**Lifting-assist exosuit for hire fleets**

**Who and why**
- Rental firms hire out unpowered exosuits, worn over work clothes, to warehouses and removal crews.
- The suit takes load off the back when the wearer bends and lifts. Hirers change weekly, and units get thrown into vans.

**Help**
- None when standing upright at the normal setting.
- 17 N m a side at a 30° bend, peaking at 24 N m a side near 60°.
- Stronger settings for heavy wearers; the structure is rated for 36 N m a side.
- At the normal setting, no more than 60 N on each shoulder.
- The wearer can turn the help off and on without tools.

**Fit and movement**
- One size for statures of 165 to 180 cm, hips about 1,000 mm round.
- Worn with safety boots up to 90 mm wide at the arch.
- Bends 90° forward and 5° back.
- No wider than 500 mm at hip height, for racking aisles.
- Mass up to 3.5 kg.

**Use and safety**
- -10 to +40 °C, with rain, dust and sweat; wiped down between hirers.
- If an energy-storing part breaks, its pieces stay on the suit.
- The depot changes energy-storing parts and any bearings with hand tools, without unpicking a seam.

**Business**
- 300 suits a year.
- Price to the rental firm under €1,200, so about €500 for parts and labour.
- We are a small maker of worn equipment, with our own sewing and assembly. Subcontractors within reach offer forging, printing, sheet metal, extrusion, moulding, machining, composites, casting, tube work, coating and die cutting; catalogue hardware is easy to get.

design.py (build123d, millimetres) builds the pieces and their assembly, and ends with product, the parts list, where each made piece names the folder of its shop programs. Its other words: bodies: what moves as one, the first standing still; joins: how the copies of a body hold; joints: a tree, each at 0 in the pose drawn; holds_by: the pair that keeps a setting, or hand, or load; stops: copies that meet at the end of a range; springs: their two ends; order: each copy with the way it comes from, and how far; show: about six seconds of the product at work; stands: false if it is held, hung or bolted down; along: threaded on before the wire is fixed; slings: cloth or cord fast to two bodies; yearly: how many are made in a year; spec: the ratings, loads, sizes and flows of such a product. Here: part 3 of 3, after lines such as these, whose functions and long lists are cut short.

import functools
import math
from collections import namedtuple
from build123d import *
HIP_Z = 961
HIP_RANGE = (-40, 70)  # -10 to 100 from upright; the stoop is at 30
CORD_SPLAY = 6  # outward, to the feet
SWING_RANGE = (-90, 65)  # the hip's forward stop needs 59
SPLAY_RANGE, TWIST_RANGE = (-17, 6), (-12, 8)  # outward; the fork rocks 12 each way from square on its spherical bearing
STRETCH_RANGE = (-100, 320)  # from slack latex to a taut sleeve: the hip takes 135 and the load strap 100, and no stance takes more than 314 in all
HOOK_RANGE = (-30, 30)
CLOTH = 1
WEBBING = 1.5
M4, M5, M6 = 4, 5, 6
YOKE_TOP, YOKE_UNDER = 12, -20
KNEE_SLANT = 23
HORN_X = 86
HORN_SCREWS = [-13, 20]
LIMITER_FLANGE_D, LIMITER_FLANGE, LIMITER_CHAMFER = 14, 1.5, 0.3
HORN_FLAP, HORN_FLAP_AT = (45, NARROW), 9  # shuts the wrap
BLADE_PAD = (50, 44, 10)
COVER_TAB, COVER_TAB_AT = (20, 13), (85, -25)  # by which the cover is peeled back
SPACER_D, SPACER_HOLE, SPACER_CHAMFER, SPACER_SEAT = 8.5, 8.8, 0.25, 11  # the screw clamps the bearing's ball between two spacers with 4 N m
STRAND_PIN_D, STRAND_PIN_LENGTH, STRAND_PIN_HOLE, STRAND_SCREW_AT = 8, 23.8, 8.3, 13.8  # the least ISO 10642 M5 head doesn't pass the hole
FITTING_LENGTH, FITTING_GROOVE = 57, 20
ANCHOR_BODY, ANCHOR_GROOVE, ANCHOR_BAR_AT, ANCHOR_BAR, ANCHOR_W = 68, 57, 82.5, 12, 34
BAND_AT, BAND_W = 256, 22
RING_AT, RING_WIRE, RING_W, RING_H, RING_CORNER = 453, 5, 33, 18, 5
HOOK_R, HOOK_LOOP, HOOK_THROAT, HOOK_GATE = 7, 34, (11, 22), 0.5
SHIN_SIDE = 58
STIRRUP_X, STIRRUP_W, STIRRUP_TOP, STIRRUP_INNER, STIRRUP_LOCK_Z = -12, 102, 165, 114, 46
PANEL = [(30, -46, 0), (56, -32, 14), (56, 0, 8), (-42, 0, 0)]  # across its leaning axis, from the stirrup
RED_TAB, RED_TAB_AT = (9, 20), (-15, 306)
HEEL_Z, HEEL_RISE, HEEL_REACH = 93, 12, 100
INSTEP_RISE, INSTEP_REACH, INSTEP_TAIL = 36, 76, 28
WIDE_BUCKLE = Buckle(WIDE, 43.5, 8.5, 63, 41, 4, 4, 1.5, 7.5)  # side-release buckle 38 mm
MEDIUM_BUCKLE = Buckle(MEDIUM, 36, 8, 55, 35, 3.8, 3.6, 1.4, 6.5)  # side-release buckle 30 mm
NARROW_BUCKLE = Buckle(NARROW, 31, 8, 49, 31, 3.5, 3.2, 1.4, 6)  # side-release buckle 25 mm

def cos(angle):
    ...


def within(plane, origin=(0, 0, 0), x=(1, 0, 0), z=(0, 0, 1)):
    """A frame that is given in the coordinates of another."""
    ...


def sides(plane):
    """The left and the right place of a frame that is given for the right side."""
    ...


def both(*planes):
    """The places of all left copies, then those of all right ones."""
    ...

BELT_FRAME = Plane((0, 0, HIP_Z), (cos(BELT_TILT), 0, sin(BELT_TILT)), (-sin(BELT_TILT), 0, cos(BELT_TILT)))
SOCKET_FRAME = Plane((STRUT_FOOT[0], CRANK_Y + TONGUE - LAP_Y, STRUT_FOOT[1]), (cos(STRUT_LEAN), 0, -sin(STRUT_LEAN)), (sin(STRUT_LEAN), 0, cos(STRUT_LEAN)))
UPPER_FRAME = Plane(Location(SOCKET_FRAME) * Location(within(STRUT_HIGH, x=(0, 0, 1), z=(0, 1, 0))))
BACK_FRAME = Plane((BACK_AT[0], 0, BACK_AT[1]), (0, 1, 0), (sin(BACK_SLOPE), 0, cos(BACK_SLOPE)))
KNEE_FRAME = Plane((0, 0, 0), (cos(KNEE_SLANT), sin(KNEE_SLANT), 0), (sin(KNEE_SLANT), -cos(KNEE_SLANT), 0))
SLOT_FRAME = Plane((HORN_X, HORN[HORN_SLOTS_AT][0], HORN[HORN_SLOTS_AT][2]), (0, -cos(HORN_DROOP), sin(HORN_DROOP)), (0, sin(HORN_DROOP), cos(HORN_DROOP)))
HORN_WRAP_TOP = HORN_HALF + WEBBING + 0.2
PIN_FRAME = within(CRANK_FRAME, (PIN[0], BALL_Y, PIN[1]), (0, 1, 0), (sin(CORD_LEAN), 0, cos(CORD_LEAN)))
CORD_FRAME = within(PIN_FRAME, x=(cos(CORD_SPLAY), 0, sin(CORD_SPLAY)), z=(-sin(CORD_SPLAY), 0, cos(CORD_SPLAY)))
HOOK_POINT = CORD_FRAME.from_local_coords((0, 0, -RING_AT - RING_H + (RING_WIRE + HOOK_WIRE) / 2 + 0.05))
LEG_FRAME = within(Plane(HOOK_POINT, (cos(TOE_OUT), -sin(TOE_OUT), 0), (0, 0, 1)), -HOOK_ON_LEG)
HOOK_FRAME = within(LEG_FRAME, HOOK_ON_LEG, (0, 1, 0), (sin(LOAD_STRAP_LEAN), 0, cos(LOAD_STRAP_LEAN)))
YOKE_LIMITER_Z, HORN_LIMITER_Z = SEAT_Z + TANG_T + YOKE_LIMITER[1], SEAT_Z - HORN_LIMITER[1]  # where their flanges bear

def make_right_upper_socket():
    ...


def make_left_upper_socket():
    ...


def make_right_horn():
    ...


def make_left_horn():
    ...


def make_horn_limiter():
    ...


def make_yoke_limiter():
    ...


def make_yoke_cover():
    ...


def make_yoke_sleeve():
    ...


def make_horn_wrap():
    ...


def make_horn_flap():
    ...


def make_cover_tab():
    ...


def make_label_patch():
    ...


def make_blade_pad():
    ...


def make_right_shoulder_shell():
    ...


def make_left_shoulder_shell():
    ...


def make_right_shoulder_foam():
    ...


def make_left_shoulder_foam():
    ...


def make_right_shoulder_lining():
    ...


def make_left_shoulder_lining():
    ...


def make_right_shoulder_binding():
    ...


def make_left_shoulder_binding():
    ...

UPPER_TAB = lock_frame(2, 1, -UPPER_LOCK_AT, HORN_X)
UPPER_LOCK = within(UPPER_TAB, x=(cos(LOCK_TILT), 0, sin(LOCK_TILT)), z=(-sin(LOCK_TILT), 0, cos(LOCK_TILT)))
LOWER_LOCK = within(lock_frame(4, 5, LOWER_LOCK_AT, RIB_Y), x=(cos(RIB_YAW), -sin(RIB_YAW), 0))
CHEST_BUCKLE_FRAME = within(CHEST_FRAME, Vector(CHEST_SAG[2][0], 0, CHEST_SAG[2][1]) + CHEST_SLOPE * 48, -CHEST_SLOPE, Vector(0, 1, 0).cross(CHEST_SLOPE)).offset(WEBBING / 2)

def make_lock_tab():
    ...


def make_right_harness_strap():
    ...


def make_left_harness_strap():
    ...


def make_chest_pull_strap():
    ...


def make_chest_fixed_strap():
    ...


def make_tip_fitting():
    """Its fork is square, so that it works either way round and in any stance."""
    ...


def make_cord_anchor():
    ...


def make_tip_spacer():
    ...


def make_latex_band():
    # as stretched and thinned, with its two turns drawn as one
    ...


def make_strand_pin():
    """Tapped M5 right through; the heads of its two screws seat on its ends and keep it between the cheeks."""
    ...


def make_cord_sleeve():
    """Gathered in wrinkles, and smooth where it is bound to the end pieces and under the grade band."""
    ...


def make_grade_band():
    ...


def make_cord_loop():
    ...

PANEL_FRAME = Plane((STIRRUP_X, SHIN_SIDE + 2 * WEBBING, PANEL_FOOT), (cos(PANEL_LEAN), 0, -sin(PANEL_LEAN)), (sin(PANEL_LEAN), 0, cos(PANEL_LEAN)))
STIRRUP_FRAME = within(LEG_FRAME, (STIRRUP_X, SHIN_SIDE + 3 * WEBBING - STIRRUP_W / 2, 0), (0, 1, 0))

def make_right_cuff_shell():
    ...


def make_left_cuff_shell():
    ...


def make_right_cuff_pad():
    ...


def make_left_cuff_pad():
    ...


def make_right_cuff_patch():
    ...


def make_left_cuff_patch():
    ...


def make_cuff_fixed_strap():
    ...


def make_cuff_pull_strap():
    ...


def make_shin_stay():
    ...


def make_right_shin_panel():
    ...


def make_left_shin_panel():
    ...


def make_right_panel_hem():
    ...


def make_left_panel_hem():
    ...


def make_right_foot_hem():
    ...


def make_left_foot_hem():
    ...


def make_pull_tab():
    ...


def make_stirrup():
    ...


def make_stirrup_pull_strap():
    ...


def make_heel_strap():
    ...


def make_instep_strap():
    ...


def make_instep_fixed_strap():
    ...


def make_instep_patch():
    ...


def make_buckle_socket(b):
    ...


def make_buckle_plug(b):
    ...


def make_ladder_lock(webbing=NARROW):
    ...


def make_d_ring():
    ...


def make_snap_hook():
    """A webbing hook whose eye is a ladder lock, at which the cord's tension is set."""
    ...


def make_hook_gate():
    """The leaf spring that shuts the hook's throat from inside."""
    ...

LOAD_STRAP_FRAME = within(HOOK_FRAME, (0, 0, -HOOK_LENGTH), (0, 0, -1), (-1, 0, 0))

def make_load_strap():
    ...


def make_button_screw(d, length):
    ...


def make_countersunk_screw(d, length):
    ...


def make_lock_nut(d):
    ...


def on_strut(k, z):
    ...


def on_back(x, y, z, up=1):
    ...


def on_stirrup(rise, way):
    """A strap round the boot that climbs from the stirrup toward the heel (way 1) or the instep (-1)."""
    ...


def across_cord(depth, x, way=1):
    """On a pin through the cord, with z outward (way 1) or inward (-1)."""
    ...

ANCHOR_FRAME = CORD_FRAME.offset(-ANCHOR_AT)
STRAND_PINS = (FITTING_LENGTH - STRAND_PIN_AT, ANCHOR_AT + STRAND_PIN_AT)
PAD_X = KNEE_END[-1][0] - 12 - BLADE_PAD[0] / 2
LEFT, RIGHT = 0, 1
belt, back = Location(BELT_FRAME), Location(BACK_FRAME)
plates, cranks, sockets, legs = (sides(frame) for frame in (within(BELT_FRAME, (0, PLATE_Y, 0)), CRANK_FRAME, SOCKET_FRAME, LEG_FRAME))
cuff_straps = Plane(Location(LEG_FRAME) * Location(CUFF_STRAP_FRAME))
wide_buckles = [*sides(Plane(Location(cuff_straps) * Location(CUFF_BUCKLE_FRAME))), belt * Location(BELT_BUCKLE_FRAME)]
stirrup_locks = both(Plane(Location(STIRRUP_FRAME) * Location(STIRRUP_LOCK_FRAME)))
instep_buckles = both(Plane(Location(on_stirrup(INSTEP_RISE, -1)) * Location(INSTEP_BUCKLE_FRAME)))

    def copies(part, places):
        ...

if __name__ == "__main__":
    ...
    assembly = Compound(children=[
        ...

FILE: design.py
        sides(UPPER_FRAME)[LEFT] * make_left_upper_socket(),  # Left upper socket-1
        sides(UPPER_FRAME)[RIGHT] * make_right_upper_socket(),  # Right upper socket-1
        back * make_left_horn(),  # Left horn-1
        back * make_right_horn(),  # Right horn-1
        *copies(make_yoke_limiter(), both(*[on_back(HORN_X, y, YOKE_LIMITER_Z) for y in HORN_SCREWS])),  # Yoke compression limiter
        *copies(make_horn_limiter(), both(*[on_back(HORN_X, y, HORN_LIMITER_Z, -1) for y in HORN_SCREWS])),  # Horn compression limiter
        *copies(make_countersunk_screw(M5, 30), both(*[on_back(HORN_X, y, YOKE_LIMITER_Z + LIMITER_FLANGE) for y in HORN_SCREWS])),  # Horn screw
        *copies(make_lock_nut(M5), both(*[on_back(HORN_X, y, HORN_LIMITER_Z - LIMITER_FLANGE, -1) for y in HORN_SCREWS])),  # Horn nut
        back * make_yoke_cover(),  # Yoke cover-1
        back * Rot(0, 0, 90) * make_yoke_sleeve(),  # Yoke sleeve-1
        back * Pos(0, 0, YOKE_TOP + CLOTH) * make_label_patch(),  # Label patch-1
        *copies(make_cover_tab(), both(within(BACK_FRAME, (*COVER_TAB_AT, YOKE_TOP + CLOTH), KNEE_FRAME.x_dir))),  # Cover tab
        *copies(make_blade_pad(), both(Plane(back * Rot(0, 0, KNEE_SLANT) * Pos(PAD_X, -39, YOKE_UNDER - BLADE_PAD[2])))),  # Blade pad
        *copies(make_horn_wrap(), both(Plane(back * Location(SLOT_FRAME) * Rot(0, 0, 90)))),  # Horn wrap
        *copies(make_horn_flap(), both(Plane(back * Location(SLOT_FRAME) * Pos(HORN_FLAP_AT, 0, HORN_WRAP_TOP + CLOTH)))),  # Horn flap
        make_left_harness_strap(),  # Left diagonal and rib strap-1
        make_right_harness_strap(),  # Right diagonal and rib strap-1
        make_left_shoulder_shell(),  # Left shoulder strap-1
        make_right_shoulder_shell(),  # Right shoulder strap-1
        make_left_shoulder_foam(),  # Left shoulder foam-1
        make_right_shoulder_foam(),  # Right shoulder foam-1
        make_left_shoulder_lining(),  # Left shoulder lining-1
        make_right_shoulder_lining(),  # Right shoulder lining-1
        make_left_shoulder_binding(),  # Left shoulder binding-1
        make_right_shoulder_binding(),  # Right shoulder binding-1
        *copies(make_lock_tab(), both(UPPER_TAB) + both(LOWER_LOCK)),  # Adjuster tab
        *copies(make_ladder_lock(), both(UPPER_LOCK) + both(LOWER_LOCK) + stirrup_locks),  # Strap adjuster
        make_chest_pull_strap(),  # Chest pull strap-1
        make_chest_fixed_strap(),  # Chest fixed strap-1
        Location(CHEST_BUCKLE_FRAME) * make_buckle_socket(NARROW_BUCKLE),  # Chest buckle socket-1
        Location(CHEST_BUCKLE_FRAME) * make_buckle_plug(NARROW_BUCKLE),  # Chest buckle plug-1
        *copies(make_tip_fitting(), both(CORD_FRAME)),  # Tip fitting
        *copies(make_tip_spacer(), both(*[across_cord(0, -SPACER_SEAT, way) for way in (-1, 1)])),  # Tip spacer
        *copies(make_button_screw(M6, 30), both(across_cord(0, SPACER_SEAT))),  # Tip screw
        *copies(make_lock_nut(M6), both(across_cord(0, SPACER_SEAT, -1))),  # Tip nut
        *copies(make_latex_band(), both(CORD_FRAME.offset(-sum(STRAND_PINS) / 2))),  # Elastic strand
        *copies(make_strand_pin(), both(*[across_cord(depth, 0) for depth in STRAND_PINS])),  # Strand pin
        *copies(make_countersunk_screw(M5, 12), both(*[across_cord(depth, STRAND_SCREW_AT, way) for depth in STRAND_PINS for way in (1, -1)])),  # Strand screw, thread lock
        *copies(make_cord_sleeve(), both(CORD_FRAME)),  # Cord sleeve
        *copies(make_grade_band(), both(CORD_FRAME.offset(-BAND_AT))),  # Grade band
        *copies(make_cord_anchor(), both(ANCHOR_FRAME)),  # Cord anchor
        *copies(make_cord_loop(), both(ANCHOR_FRAME.offset(-ANCHOR_BAR_AT))),  # Cord loop
        *copies(make_d_ring(), both(CORD_FRAME.offset(-RING_AT))),  # D-ring
        *copies(make_snap_hook(), both(HOOK_FRAME)),  # Snap hook
        *copies(make_hook_gate(), both(HOOK_FRAME)),  # Hook gate
        *copies(make_load_strap(), both(LOAD_STRAP_FRAME)),  # Load strap
        legs[LEFT] * make_left_cuff_shell(),  # Left cuff-1
        legs[RIGHT] * make_right_cuff_shell(),  # Right cuff-1
        legs[LEFT] * make_left_cuff_pad(),  # Left cuff pad-1
        legs[RIGHT] * make_right_cuff_pad(),  # Right cuff pad-1
        legs[LEFT] * make_left_cuff_patch(),  # Left cuff reflector-1
        legs[RIGHT] * make_right_cuff_patch(),  # Right cuff reflector-1
        *copies(make_cuff_fixed_strap(), both(cuff_straps)),  # Cuff fixed strap
        *copies(make_cuff_pull_strap(), both(cuff_straps)),  # Cuff pull strap
        *copies(make_buckle_socket(WIDE_BUCKLE), wide_buckles),  # Buckle socket
        *copies(make_buckle_plug(WIDE_BUCKLE), wide_buckles),  # Buckle plug
        *copies(make_shin_stay(), [legs[side] * Pos(STIRRUP_X, (2 * side - 1) * (SHIN_SIDE + WEBBING / 2)) * Rot(90, 0, 0) for side in (LEFT, RIGHT)]),  # Shin stay
        legs[LEFT] * make_left_shin_panel(),  # Left shin panel-1
        legs[RIGHT] * make_right_shin_panel(),  # Right shin panel-1
        legs[LEFT] * make_left_panel_hem(),  # Left panel hem-1
        legs[RIGHT] * make_right_panel_hem(),  # Right panel hem-1
        legs[LEFT] * make_left_foot_hem(),  # Left foot hem-1
        legs[RIGHT] * make_right_foot_hem(),  # Right foot hem-1
        *copies(make_pull_tab(), both(within(Plane(Location(LEG_FRAME) * Location(PANEL_FRAME)), (PANEL[2][0] + WEBBING, *RED_TAB_AT), z=(0, 1, 0)))),  # Pull tab
        *copies(make_stirrup(), both(STIRRUP_FRAME)),  # Stirrup
        *copies(make_stirrup_pull_strap(), stirrup_locks),  # Stirrup pull strap
        *copies(make_heel_strap(), both(on_stirrup(HEEL_RISE, 1))),  # Heel strap
        *copies(make_instep_strap(), both(on_stirrup(INSTEP_RISE, -1))),  # Instep strap
        *copies(make_instep_fixed_strap(), both(on_stirrup(INSTEP_RISE, -1))),  # Instep fixed strap
        *copies(make_buckle_socket(MEDIUM_BUCKLE), instep_buckles),  # Instep buckle socket
        *copies(make_buckle_plug(MEDIUM_BUCKLE), instep_buckles),  # Instep buckle plug
        *copies(make_instep_patch(), both(on_stirrup(INSTEP_RISE, -1))),  # Instep reflector
    ])


# ---- The product
HANDS = ("Left", "Right")
CANVAS, STRAPPING, PADDING, REFLECTIVE = "#2b2d36 fabric", "#1d1e22 fabric", "#202124 foam", "#e4e4ec fabric"
NYLON, ANODISED = "#4b4e56 plastic", "#474952 anodised"


def made(name, material, finish, **more):
    return {name: {"folder": name.lower().replace(" ", "_"), "material": material, "finish": finish, **more}}


def handed(name, *how, **more):
    return made(f"Left {name}", *how, **more) | made(f"Right {name}", *how, **more)


def bought(name, what, material, finish, **more):
    return {name: {"bought": what, "material": material, "finish": finish, **more}}


# "fabric" is nylon canvas or polyester webbing with heat-sealed edges, and "foam" closed-cell EVA; thread and hook-and-loop aren't drawn
PIECES = {
    **made("Yoke", "PA6-GF30", NYLON),
    **handed("horn", "PA6-GF30", NYLON),
    **handed("upper socket", "aluminium A356", "#5c5f68 paint"),  # in temper T6
    **made("Yoke compression limiter", "stainless steel 303", "stainless steel"),
    **made("Horn compression limiter", "stainless steel 303", "stainless steel"),
    **handed("strut", "aluminium 6061-T6", "black anodised"),
    **made("Strut core", "aluminium 6061-T6", "aluminium"),
    **handed("socket", "aluminium 6061-T6", ANODISED),
    **handed("hip crank", "aluminium 6061-T6", ANODISED),
    **handed("backing plate", "aluminium 5052-H32", "black anodised"),
    **made("Pivot hub", "aluminium 7075-T6", ANODISED),
    **made("Pivot retainer", "aluminium 6061-T6", ANODISED),
    **made("Pivot cap", "acetal (POM)", "#44464e plastic"),
    **made("Tip fitting", "PA12", "#33353d plastic"),
    **made("Tip spacer", "stainless steel 303", "stainless steel"),
    **made("Cord anchor", "PA12", "black plastic"),
    **made("Strand pin", "aluminium 6061-T6", "aluminium"),
    **made("Belt shell", "fabric", CANVAS),
    **made("Belt facing", "foam", PADDING),
    **made("Belt stiffener", "PP", "black plastic"),
    **made("Belt foam", "foam", PADDING),
    **made("Belt lining", "fabric", STRAPPING),
    **made("Belt webbing", "fabric", CANVAS),
    **made("Belt adjuster strap", "fabric", CANVAS),
    **made("Wing seam", "fabric", STRAPPING),
    **made("Belt piping", "fabric", "#8a8d98 fabric"),
    **made("Belt fixed strap", "fabric", STRAPPING),
    **made("Belt pull strap", "fabric", STRAPPING),
    **made("Lumbar cover", "fabric", "#3a3b47 fabric"),
    **made("Lumbar reflector", "fabric", REFLECTIVE),
    **made("Lumbar gusset", "fabric", STRAPPING),
    **made("Lumbar pad", "foam", PADDING),
    **made("Yoke cover", "fabric", CANVAS),
    **made("Yoke sleeve", "fabric", CANVAS),
    **made("Label patch", "fabric", STRAPPING),
    **made("Cover tab", "fabric", STRAPPING),
    **made("Blade pad", "foam", PADDING),
    **made("Horn wrap", "fabric", STRAPPING),
    **made("Horn flap", "fabric", STRAPPING),
    **handed("diagonal and rib strap", "fabric", STRAPPING),
    **handed("shoulder strap", "fabric", CANVAS),
    **handed("shoulder foam", "foam", PADDING),
    **handed("shoulder lining", "fabric", STRAPPING),
    **made("Adjuster tab", "fabric", STRAPPING),
    **made("Chest pull strap", "fabric", STRAPPING),
    **made("Chest fixed strap", "fabric", STRAPPING),
    **made("Grade band", "fabric", "#d0527c fabric"),
    **made("Cord loop", "fabric", STRAPPING),
    **made("Load strap", "fabric", STRAPPING),
    **handed("cuff", "fabric", CANVAS),
    **handed("cuff pad", "foam", PADDING),
    **handed("cuff reflector", "fabric", REFLECTIVE),
    **made("Cuff fixed strap", "fabric", STRAPPING),
    **made("Cuff pull strap", "fabric", STRAPPING),
    **made("Shin stay", "fabric", STRAPPING),
    **handed("shin panel", "fabric", CANVAS),
    **handed("panel hem", "fabric", "#45474f fabric"),
    **handed("foot hem", "fabric", STRAPPING),
    **made("Pull tab", "fabric", "#a8405c fabric"),
    **made("Stirrup", "fabric", CANVAS),
    **made("Stirrup pull strap", "fabric", CANVAS),
    **made("Heel strap", "fabric", STRAPPING),
    **made("Instep strap", "fabric", STRAPPING),
    **made("Instep fixed strap", "fabric", STRAPPING),
    **made("Instep reflector", "fabric", REFLECTIVE),
    **bought("Belt binding", "binding tape 30 mm, nylon, 1.5 m", "fabric", STRAPPING),
    # left and right bindings and covers are cut from the same stock
    **bought("Left shoulder binding", "binding tape 25 mm, nylon, 1 m, left", "fabric", STRAPPING),
    **bought("Right shoulder binding", "binding tape 25 mm, nylon, 1 m, right", "fabric", STRAPPING),
    **bought("Left strut cover", "foam grip tubing 20 x 3, 180 long, left", "foam", PADDING),
    **bought("Right strut cover", "foam grip tubing 20 x 3, 180 long, right", "foam", PADDING),
    **bought("Elastic strand", "endless latex exercise band 508 x 19 x 4.5, 150 N at 100% strain", "rubber NR", "black rubber"),
    **bought("Cord sleeve", "woven nylon sleeving 30 mm, 710 long", "fabric", "#24242d fabric"),
    **bought("D-ring", "welded D-ring 25 x 5, black steel", "steel", "blackened steel"),
    **bought("Snap hook", "webbing snap hook 25 mm with adjuster eye, black steel, 150 kg", "steel", "blackened steel"),
    **bought("Hook gate", "webbing snap hook 25 mm with adjuster eye, black steel, 150 kg", "spring steel", "blackened steel", flexible=True),
    **bought("Strap adjuster", "ladder lock 25 mm, acetal, black", "pom", "black plastic"),
    **bought("Belt adjuster", "ladder lock 38 mm, acetal, black", "pom", "black plastic"),
    **bought("Buckle socket", "side-release buckle 38 mm, acetal, black", "pom", "#3c3e46 plastic", grams=6.4),
    **bought("Buckle plug", "side-release buckle 38 mm, acetal, black", "pom", "#3c3e46 plastic", grams=5.6),
    **bought("Chest buckle socket", "side-release buckle 25 mm, acetal, black", "pom", "black plastic", grams=3.2),
    **bought("Chest buckle plug", "side-release buckle 25 mm, acetal, black", "pom", "black plastic", grams=2.8),
    **bought("Instep buckle socket", "side-release buckle 30 mm, acetal, black", "pom", "black plastic", grams=4.3),
    **bought("Instep buckle plug", "side-release buckle 30 mm, acetal, black", "pom", "black plastic", grams=3.7),

    **bought("Bush", "flanged plain bush 16 x 18 x 12, flange 24, plastic", "filled pa6 with solid lubricant", "dark grey plastic", grams=1.22),
    **bought("Thrust washer", "thrust washer 16 x 24 x 1, plastic", "filled pa6 with solid lubricant", "dark grey plastic", grams=0.36),
    **bought("Tip bearing ring", "spherical plain bearing GE 6 C, 6 x 14 x 6, steel on PTFE, 3.6 kN", "bearing steel 100Cr6", "ground steel", grams=2.2),
    **bought("Tip bearing ball", "spherical plain bearing GE 6 C, 6 x 14 x 6, steel on PTFE, 3.6 kN", "hardened steel, 60 HRC", "ground steel", grams=1.8),
    **bought("Stop pin", "hardened dowel pin 6 m6 x 16, steel, ISO 8734", "hardened steel, 60 HRC", "ground steel", grams=3.55),
    **bought("Rivet", "solid rivet 4 x 12, countersunk 90 deg, BS 4620, aluminium", "aluminium AlMg3.5", "aluminium", set=True),
    "Rivet washer": {"bought": "ISO7089 M4"},
    "Cap ring": {"bought": "ORING 21x1.5", "material": "rubber EPDM"},
    "Hub nut": {"bought": "CLINCH M4"},
    "Hub screw, thread lock": {"bought": "ISO10642 M4x16"},
    "Pivot screw, thread lock": {"bought": "ISO10642 M6x16"},
    "Strand screw, thread lock": {"bought": "ISO10642 M5x12"},
    "Crank screw, thread lock": {"bought": "ISO7380 M5x12", "finish": "blackened steel"},
    "Strut screw, thread lock": {"bought": "ISO10642 M4x12", "finish": "blackened steel"},
    "Horn screw": {"bought": "ISO10642 M5x30"},
    "Horn nut": {"bought": "ISO7040 M5"},
    "Tip screw": {"bought": "ISO7380 M6x30", "finish": "blackened steel"},
    "Tip nut": {"bought": "ISO7040 M6", "finish": "blackened steel"},
}


def copy(name, side, first=0):
    """One side's copy of a piece; handed pieces are named in lower case."""
    return f"{HANDS[side]} {name}-1" if name[0].islower() else f"{name}-{first + side + 1}"


def each(side, *names):
    return [copy(name, side) for name in names]


def several(name, side, count, first=0):
    return [f"{name}-{first + side * count + k + 1}" for k in range(count)]


def seen(vector, side):
    """A point or direction of the right side, for either side."""
    x, y, z = vector
    return [x, y if side == RIGHT else -y, z]


def put(names, way, travel, side=RIGHT):
    return {"put": [names] if isinstance(names, str) else names, "from": seen(way, side), "travel": travel}


def threaded(*names):
    return [{"put": [name], "in_place": "threaded"} for name in names]


def wrapped(*names):
    return [{"put": [name], "in_place": "wound"} for name in names]


def frame_side(s):
    return [*each(s, "hip crank", "Bush", "Tip bearing ring", "socket", "strut", "strut cover", "upper socket", "horn", "Blade pad", "Cover tab", "Horn wrap", "Horn flap", "diagonal and rib strap",
                  "shoulder strap", "shoulder foam", "shoulder lining", "shoulder binding", "Adjuster tab", "Strap adjuster"),
            *[copy(name, s, 2) for name in ("Adjuster tab", "Strap adjuster")],
            *[one for name in ("Crank screw, thread lock", "Strut core", "Strut screw, thread lock", "Yoke compression limiter", "Horn compression limiter", "Horn screw", "Horn nut")
              for one in several(name, s, 2)]]


def leg_bodies(s):
    hand, pins, screws = HANDS[s].lower(), several("Strand pin", s, 2), several("Strand screw, thread lock", s, 4)
    return {
        f"{hand} cord": [*each(s, "Tip fitting", "Tip bearing ball", "Tip screw", "Tip nut", "Elastic strand", "Cord sleeve", "Grade band"), *several("Tip spacer", s, 2), pins[0], *screws[:2]],
        f"{hand} cord end": [*each(s, "Cord anchor", "Cord loop", "D-ring"), pins[1], *screws[2:]],
        f"{hand} leg anchor": [*each(s, "Snap hook", "Hook gate", "Load strap", "cuff", "cuff pad", "cuff reflector", "Cuff fixed strap", "Cuff pull strap", "Buckle socket", "Buckle plug",
                                     "Shin stay", "shin panel", "panel hem", "foot hem", "Pull tab", "Stirrup", "Stirrup pull strap", "Heel strap", "Instep strap", "Instep fixed strap",
                                     "Instep buckle socket", "Instep buckle plug", "Instep reflector"), copy("Strap adjuster", s, 4)],
    }


def leg_joints(s):
    hand, outward = HANDS[s].lower(), 1 if s == RIGHT else -1
    ranges = {"turn": SWING_RANGE, "tilt": sorted(outward * end for end in TWIST_RANGE), "lean": sorted(-outward * end for end in SPLAY_RANGE)}
    return [
        {"name": f"{hand} swing", "type": "ball", "on": "frame", "moves": f"{hand} cord", "at": seen(PIN_FRAME.origin, s), "axis": [0, 1, 0], "range": ranges, "holds_by": "load"},
        # no guide: the latex is limp, and only its pull keeps the cord's ends in line
        {"name": f"{hand} stretch", "type": "slide", "on": f"{hand} cord", "moves": f"{hand} cord end", "at": seen(ANCHOR_FRAME.origin, s), "axis": seen(-CORD_FRAME.z_dir, s),
         "range": STRETCH_RANGE, "holds_by": "load"},
        # the hook hangs in its ring and turns every way
        {"name": f"{hand} hook", "type": "hinge", "on": f"{hand} cord end", "moves": f"{hand} leg anchor", "at": seen(HOOK_POINT, s), "axis": [0, 1, 0], "range": HOOK_RANGE, "slack": True},
    ]


def stops(s):
    return [{"joint": "hip", "at": end, "between": each(s, "hip crank", "Stop pin")} for end in HIP_RANGE]


# Straps hold in their adjusters by friction and in the backing plates by a tacked loop, and have no join there
# Where "sew" names a buckle, an adjuster or the cord's anchor, the strap goes round its bar and is sewn to itself
JOINS = {
    "sew": [("Belt binding", "Belt shell"), ("Belt binding", "Belt lining"), ("Belt fixed strap", "Belt shell"), ("Belt pull strap", "Belt shell"), ("Belt adjuster strap", "Belt adjuster"),
            ("Lumbar cover", "Belt binding"),  # along its top; its lower edge shuts on hook-and-loop and lifts off the adjuster
            ("Lumbar reflector", "Lumbar cover"), ("Yoke cover", "Yoke sleeve"), ("Label patch", "Yoke cover"), ("Chest fixed strap", "Chest buckle socket")],
    "glue": [("Belt shell", "Belt facing"), ("Belt foam", "Belt lining"), ("Lumbar pad", "Belt lining")],
}
SIDE_JOINS = {
    "sew": [("shoulder binding", "shoulder strap"), ("shoulder binding", "shoulder lining"), ("Adjuster tab", "shoulder strap"), ("Adjuster tab", "Strap adjuster"),
            ("Horn wrap", "diagonal and rib strap"), ("Grade band", "Cord sleeve"), ("Cord loop", "Cord anchor"), ("cuff reflector", "cuff"), ("Cuff fixed strap", "cuff"),
            ("Cuff pull strap", "cuff"), ("Cuff fixed strap", "Buckle socket"), ("Shin stay", "cuff"), ("Load strap", "Shin stay"), ("Load strap", "shin panel"),
            ("panel hem", "shin panel"), ("Pull tab", "shin panel"), ("Stirrup", "shin panel"), ("Heel strap", "Stirrup"), ("Instep reflector", "Instep strap"),
            ("Instep strap", "Heel strap"), ("Instep fixed strap", "Heel strap"), ("Instep fixed strap", "Instep buckle socket"), ("Stirrup pull strap", "Heel strap"),
            ("foot hem", "shin panel"), ("Horn flap", "Horn wrap")],
    "glue": [("shoulder strap", "shoulder foam"), ("shoulder foam", "shoulder lining"), ("cuff", "cuff pad")],
    "press": [("Stop pin", "Pivot hub"), ("Bush", "hip crank"), ("Tip bearing ring", "hip crank"), ("Cap ring", "Pivot cap"), ("Cap ring", "Pivot retainer")],
    "linked": [("diagonal and rib strap", "horn")],  # threaded through both slots
    "tie": [("Cord sleeve", "Tip fitting"), ("Cord sleeve", "Cord anchor")],  # whipped into the grooves with twine, which isn't drawn
}


def side_joins(s):
    return [
        *[[*each(s, *pair), how] for how, pairs in SIDE_JOINS.items() for pair in pairs],
        *[[core, copy("strut", s), "glue"] for core in several("Strut core", s, 2)],
        *[[nut, copy("backing plate", s), "press"] for nut in several("Hub nut", s, 3)],
        [copy("Belt piping", s), ("Belt adjuster strap-1", "Belt webbing-1")[s], "sew"], [copy("Lumbar gusset", s), "Lumbar cover-1", "sew"],
        [copy("Wing seam", s), "Belt shell-1", "sew"], [copy("Cover tab", s), "Yoke cover-1", "sew"], [copy("Stirrup", s), copy("Strap adjuster", s, 4), "sew"],
        [copy("Blade pad", s), "Yoke cover-1", "glue"],
        [copy("Blade pad", s), "Yoke-1", "glue"],  # self-adhesive hook-and-loop: the cover peels back from the horn's screws
        *[[copy("Adjuster tab", s, 2), other, "sew"] for other in (copy("shoulder strap", s), copy("Strap adjuster", s, 2), ("Chest pull strap-1", "Chest fixed strap-1")[s])],
    ]


OUT, IN = (0, 1, 0), (0, -1, 0)


def wing_steps(s):
    name = f"{HANDS[s].lower()} wing"
    steps = [
        {"put": [copy("backing plate", s)]},
        put(several("Hub nut", s, 3), IN, 10, s),
        put(copy("Belt stiffener", s), IN, 20, s),
        put(several("Rivet washer", s, 4), IN, 10, s),
        put(several("Rivet", s, 4), OUT, 20, s),
    ]
    return [{"group": name, "steps": steps}, put("@" + name, OUT, 30, s)]


def belt_steps():
    lumbar = (["Lumbar gusset-1", "Lumbar gusset-2"], "Lumbar cover-1", "Lumbar reflector-1")
    return [
        {"put": ["Belt foam-1"]},
        *for_both(wing_steps),
        *wrapped("Belt facing-1", "Belt shell-1", "Belt lining-1", "Belt binding-1"),
        *[put(copy("Wing seam", s), OUT, 10, s) for s in (LEFT, RIGHT)],
        *threaded("Belt webbing-1"),
        {"put": ["Belt adjuster-1"], "along": "Belt webbing-1"},
        *threaded("Belt adjuster strap-1"),
        *wrapped("Belt piping-1", "Belt piping-2", "Belt fixed strap-1", "Belt pull strap-1"),
        {"put": ["Buckle socket-3", "Buckle plug-3"], "along": "Belt pull strap-1"},  # each half of every buckle goes on its own strap
        *[put(names, BELT_FRAME.x_dir, 40) for names in lumbar],
        put("Lumbar pad-1", -BELT_FRAME.x_dir, 20),
    ]


def frame_steps(s):
    """The strut comes out again by its two screws, which lie flush on the wearer's side."""
    off_back, strut = BACK_FRAME.z_dir, f"{HANDS[s].lower()} strut"
    cores, screws = several("Strut core", s, 2), several("Strut screw, thread lock", s, 2)
    tube = [
        {"put": [copy("strut", s)]},
        put(cores[0], -SOCKET_FRAME.z_dir, 35, s),
        put(cores[1], UPPER_FRAME.x_dir, 35, s),
        {"put": [copy("strut cover", s)], "along": copy("strut", s)},
    ]
    return [
        put(copy("upper socket", s), -off_back, 40, s),
        put(copy("horn", s), -off_back, 40, s),
        put(several("Yoke compression limiter", s, 2), off_back, 15, s),
        put(several("Horn compression limiter", s, 2), -off_back, 20, s),
        put(several("Horn screw", s, 2), off_back, 35, s),
        put(several("Horn nut", s, 2), -off_back, 20, s),
        {"group": strut, "steps": tube},
        put("@" + strut, -UPPER_FRAME.x_dir, 50, s),
        put(screws[1], on_strut(1, 0).z_dir, 20, s),
        put(copy("socket", s), -SOCKET_FRAME.z_dir, 45, s),
        put(screws[0], on_strut(0, 0).z_dir, 20, s),
    ]


def pivot_steps(s):
    """All of it goes on from outside, once the belt is sewn, and comes off again that way."""
    hub, crank, retainer = (f"{HANDS[s].lower()} {name}" for name in ("hub", "crank", "retainer"))
    return [
        {"group": hub, "steps": [{"put": [copy("Pivot hub", s)]}, put(copy("Stop pin", s), OUT, 20, s)]},
        put("@" + hub, OUT, 20, s),
        put(several("Hub screw, thread lock", s, 3), OUT, 25, s),
        {"group": crank, "steps": [{"put": [copy("hip crank", s)]}, put(copy("Bush", s), IN, 15, s), put(each(s, "Tip bearing ring", "Tip bearing ball"), IN, 15, s)]},
        put("@" + crank, OUT, 20, s),
        put(copy("Thrust washer", s), OUT, 15, s),
        {"group": retainer, "steps": [{"put": [copy("Pivot retainer", s)]}, put(copy("Cap ring", s), OUT, 10, s)]},
        put("@" + retainer, OUT, 15, s),
        put(copy("Pivot screw, thread lock", s), OUT, 25, s),
        put(copy("Pivot cap", s), OUT, 15, s),
    ]


def harness_steps(s):
    return [
        put(copy("Blade pad", s), -BACK_FRAME.z_dir, 20, s),
        *threaded(copy("diagonal and rib strap", s)),
        *wrapped(copy("Horn wrap", s)),
        put(copy("Horn flap", s), BACK_FRAME.z_dir, 10, s),
        {"put": [copy("Strap adjuster", s), copy("Strap adjuster", s, 2)], "along": copy("diagonal and rib strap", s)},
        *threaded(copy("Adjuster tab", s), copy("Adjuster tab", s, 2)),
        *[put(copy(layer, s), IN, 60, s) for layer in ("shoulder strap", "shoulder foam", "shoulder lining")],
        *wrapped(copy("shoulder binding", s)),
    ]


def cord_steps(s):
    """The cord is built on the bench, and is changed as a whole by its one screw at the lever."""
    name, down, out = f"{HANDS[s].lower()} cord unit", -CORD_FRAME.z_dir, CORD_FRAME.x_dir
    pins, screws, spacers = several("Strand pin", s, 2), several("Strand screw, thread lock", s, 4), several("Tip spacer", s, 2)

    def pinned(end):
        return [put(pins[end], out, 35, s), put(screws[2 * end], out, 20, s), put(screws[2 * end + 1], -out, 20, s)]

    steps = [
        {"put": [copy("Tip fitting", s)]},
        put(copy("Elastic strand", s), down, 35, s),
        *pinned(0),
        put(copy("Cord anchor", s), down, 35, s),
        *pinned(1),
        put(copy("Cord sleeve", s), -down, 430, s),
        *wrapped(copy("Grade band", s)),
        *threaded(copy("Cord loop", s)),
        {"put": [copy("D-ring", s)], "along": copy("Cord loop", s)},
    ]
    return [
        {"group": name, "steps": steps},
        put("@" + name, down, 40, s),
        put(spacers[0], out, 20, s),
        put(spacers[1], -out, 20, s),
        put(copy("Tip nut", s), -out, 15, s),
        put(copy("Tip screw", s), out, 40, s),
    ]


def anchor_steps(s):
    clip_on = {"at": seen(HOOK_FRAME.offset(-HOOK_R).origin, s), "axis": seen(HOOK_FRAME.y_dir, s), "angle": 90 if s == LEFT else -90}
    past_gate = [seen(HOOK_FRAME.x_dir * (HOOK_R - sum(HOOK_THROAT) / 2), s), seen(HOOK_FRAME.z_dir * -20, s)]
    return [
        {"put": each(s, "Snap hook", "Hook gate"), "turn": clip_on, "path": past_gate},
        *threaded(copy("Load strap", s)),
        put(copy("Shin stay", s), -LEG_FRAME.y_dir, 20, s),
        put(copy("shin panel", s), LEG_FRAME.x_dir, 120, s),
        *wrapped(*each(s, "panel hem", "foot hem")),
        put(copy("Pull tab", s), LEG_FRAME.x_dir, 20, s),
        *wrapped(*each(s, "cuff", "cuff pad", "cuff reflector", "Cuff fixed strap", "Cuff pull strap")),
        {"put": each(s, "Buckle socket", "Buckle plug"), "along": copy("Cuff pull strap", s)},
        *wrapped(*each(s, "Stirrup", "Heel strap", "Instep strap", "Instep fixed strap", "Instep reflector")),
        {"put": each(s, "Instep buckle socket", "Instep buckle plug"), "along": copy("Instep strap", s)},
        {"put": [copy("Strap adjuster", s, 4)], "along": copy("Stirrup", s)},
        *threaded(copy("Stirrup pull strap", s)),
    ]


def strands(s):
    hand, (top, bottom) = HANDS[s].lower(), (seen(CORD_FRAME.offset(-depth).origin, s) for depth in STRAND_PINS)
    return [{"copy": copy("Elastic strand", s), "from": [f"{hand} cord", top], "to": [f"{hand} cord end", bottom]}]


def rated_loads(s):
    """With the load strap taken right up: the frame's greatest moment of 36 N m a side, and the cord's pull at the hip's forward stop. A foot set far forward can bring up to about 410 N."""
    return [
        {"on": copy("horn", s), "newtons": 72, "way": seen(-BACK_FRAME.z_dir, s), "at": seen(BACK_FRAME.from_local_coords(SLOT_FRAME.origin), s)},
        {"on": copy("Tip fitting", s), "newtons": 345, "way": seen(-CORD_FRAME.z_dir, s), "at": seen(CORD_FRAME.offset(-FITTING_LENGTH).origin, s)},
    ]


def for_both(steps):
    return [item for side in (LEFT, RIGHT) for item in steps(side)]


def stance(hip, strides=(0, 0)):
    """Joint values for a bend of the trunk from the stoop, with each leg swung forward by its stride."""
    pivot = Axis((0, 0, HIP_Z), (0, 1, 0))
    move = {"hip": hip}
    for hand, stride in zip(("left", "right"), strides):
        spans = [HOOK_POINT - PIN_FRAME.origin, pivot.position + (HOOK_POINT - pivot.position).rotate(Axis.Y, hip + stride) - PIN_FRAME.origin]
        lengths = [math.hypot(span.X, span.Z) / cos(CORD_SPLAY) for span in spans]
        leans = [math.degrees(math.atan2(-span.X, -span.Z)) for span in spans]
        swing = leans[1] - leans[0]
        move |= {f"{hand} swing.turn": round(swing, 1), f"{hand} stretch": round(lengths[1] - lengths[0], 1), f"{hand} hook": round(hip + stride - swing, 1)}
    return move


product = {
    "name": "Passive lifting-assist exosuit",
    "yearly": 300,
    "pieces": PIECES,
    "bodies": {
        "belt": ["Belt shell-1"],
        "frame": ["Yoke-1", "Yoke cover-1", "Yoke sleeve-1", "Label patch-1", "Chest pull strap-1", "Chest fixed strap-1", "Chest buckle socket-1", "Chest buckle plug-1", *for_both(frame_side)],
        **leg_bodies(LEFT), **leg_bodies(RIGHT),
    },
    "joins": [*[[f"{a}-1", f"{b}-1", how] for how, pairs in JOINS.items() for a, b in pairs], ["Belt fixed strap-1", "Buckle socket-3", "sew"], *for_both(side_joins)],
    "joints": [{"name": "hip", "type": "hinge", "on": "belt", "moves": "frame", "at": [0, 0, HIP_Z], "axis": [0, -1, 0], "range": HIP_RANGE, "holds_by": "load"}, *for_both(leg_joints)],
    "stops": for_both(stops),
    "springs": for_both(strands),
    "slings": [[copy("Cord sleeve", s), f"{HANDS[s].lower()} cord", f"{HANDS[s].lower()} cord end"] for s in (LEFT, RIGHT)],
    "order": [
        *belt_steps(),
        {"group": "back frame", "steps": [{"put": ["Yoke-1"]}, *for_both(frame_steps)]},
        *for_both(pivot_steps),
        put("@back frame", -SOCKET_FRAME.x_dir, 45),
        *[put(several("Crank screw, thread lock", s, 2), IN, 20, s) for s in (LEFT, RIGHT)],
        *for_both(harness_steps),
        *wrapped("Yoke sleeve-1", "Yoke cover-1"),
        put(["Label patch-1", "Cover tab-1", "Cover tab-2"], BACK_FRAME.z_dir, 10),
        *wrapped("Chest pull strap-1", "Chest fixed strap-1"),
        {"put": ["Chest buckle socket-1", "Chest buckle plug-1"], "along": "Chest pull strap-1"},
        *for_both(cord_steps),
        *for_both(anchor_steps),
    ],
    "show": [
        {"move": stance(65), "seconds": 1.4},
        {"move": stance(-30), "seconds": 1.8},
        {"move": stance(-30, (16, -8)), "seconds": 0.7},
        {"move": stance(-30, (-8, 16)), "seconds": 0.9},
        {"move": stance(-30), "seconds": 0.5},
        {"move": stance(0), "seconds": 1},
    ],
    "stands": False,
    "spec": {
        "grams": 2850,
        "celsius": [-10, 40],
        "loads": for_both(rated_loads),
    },
}
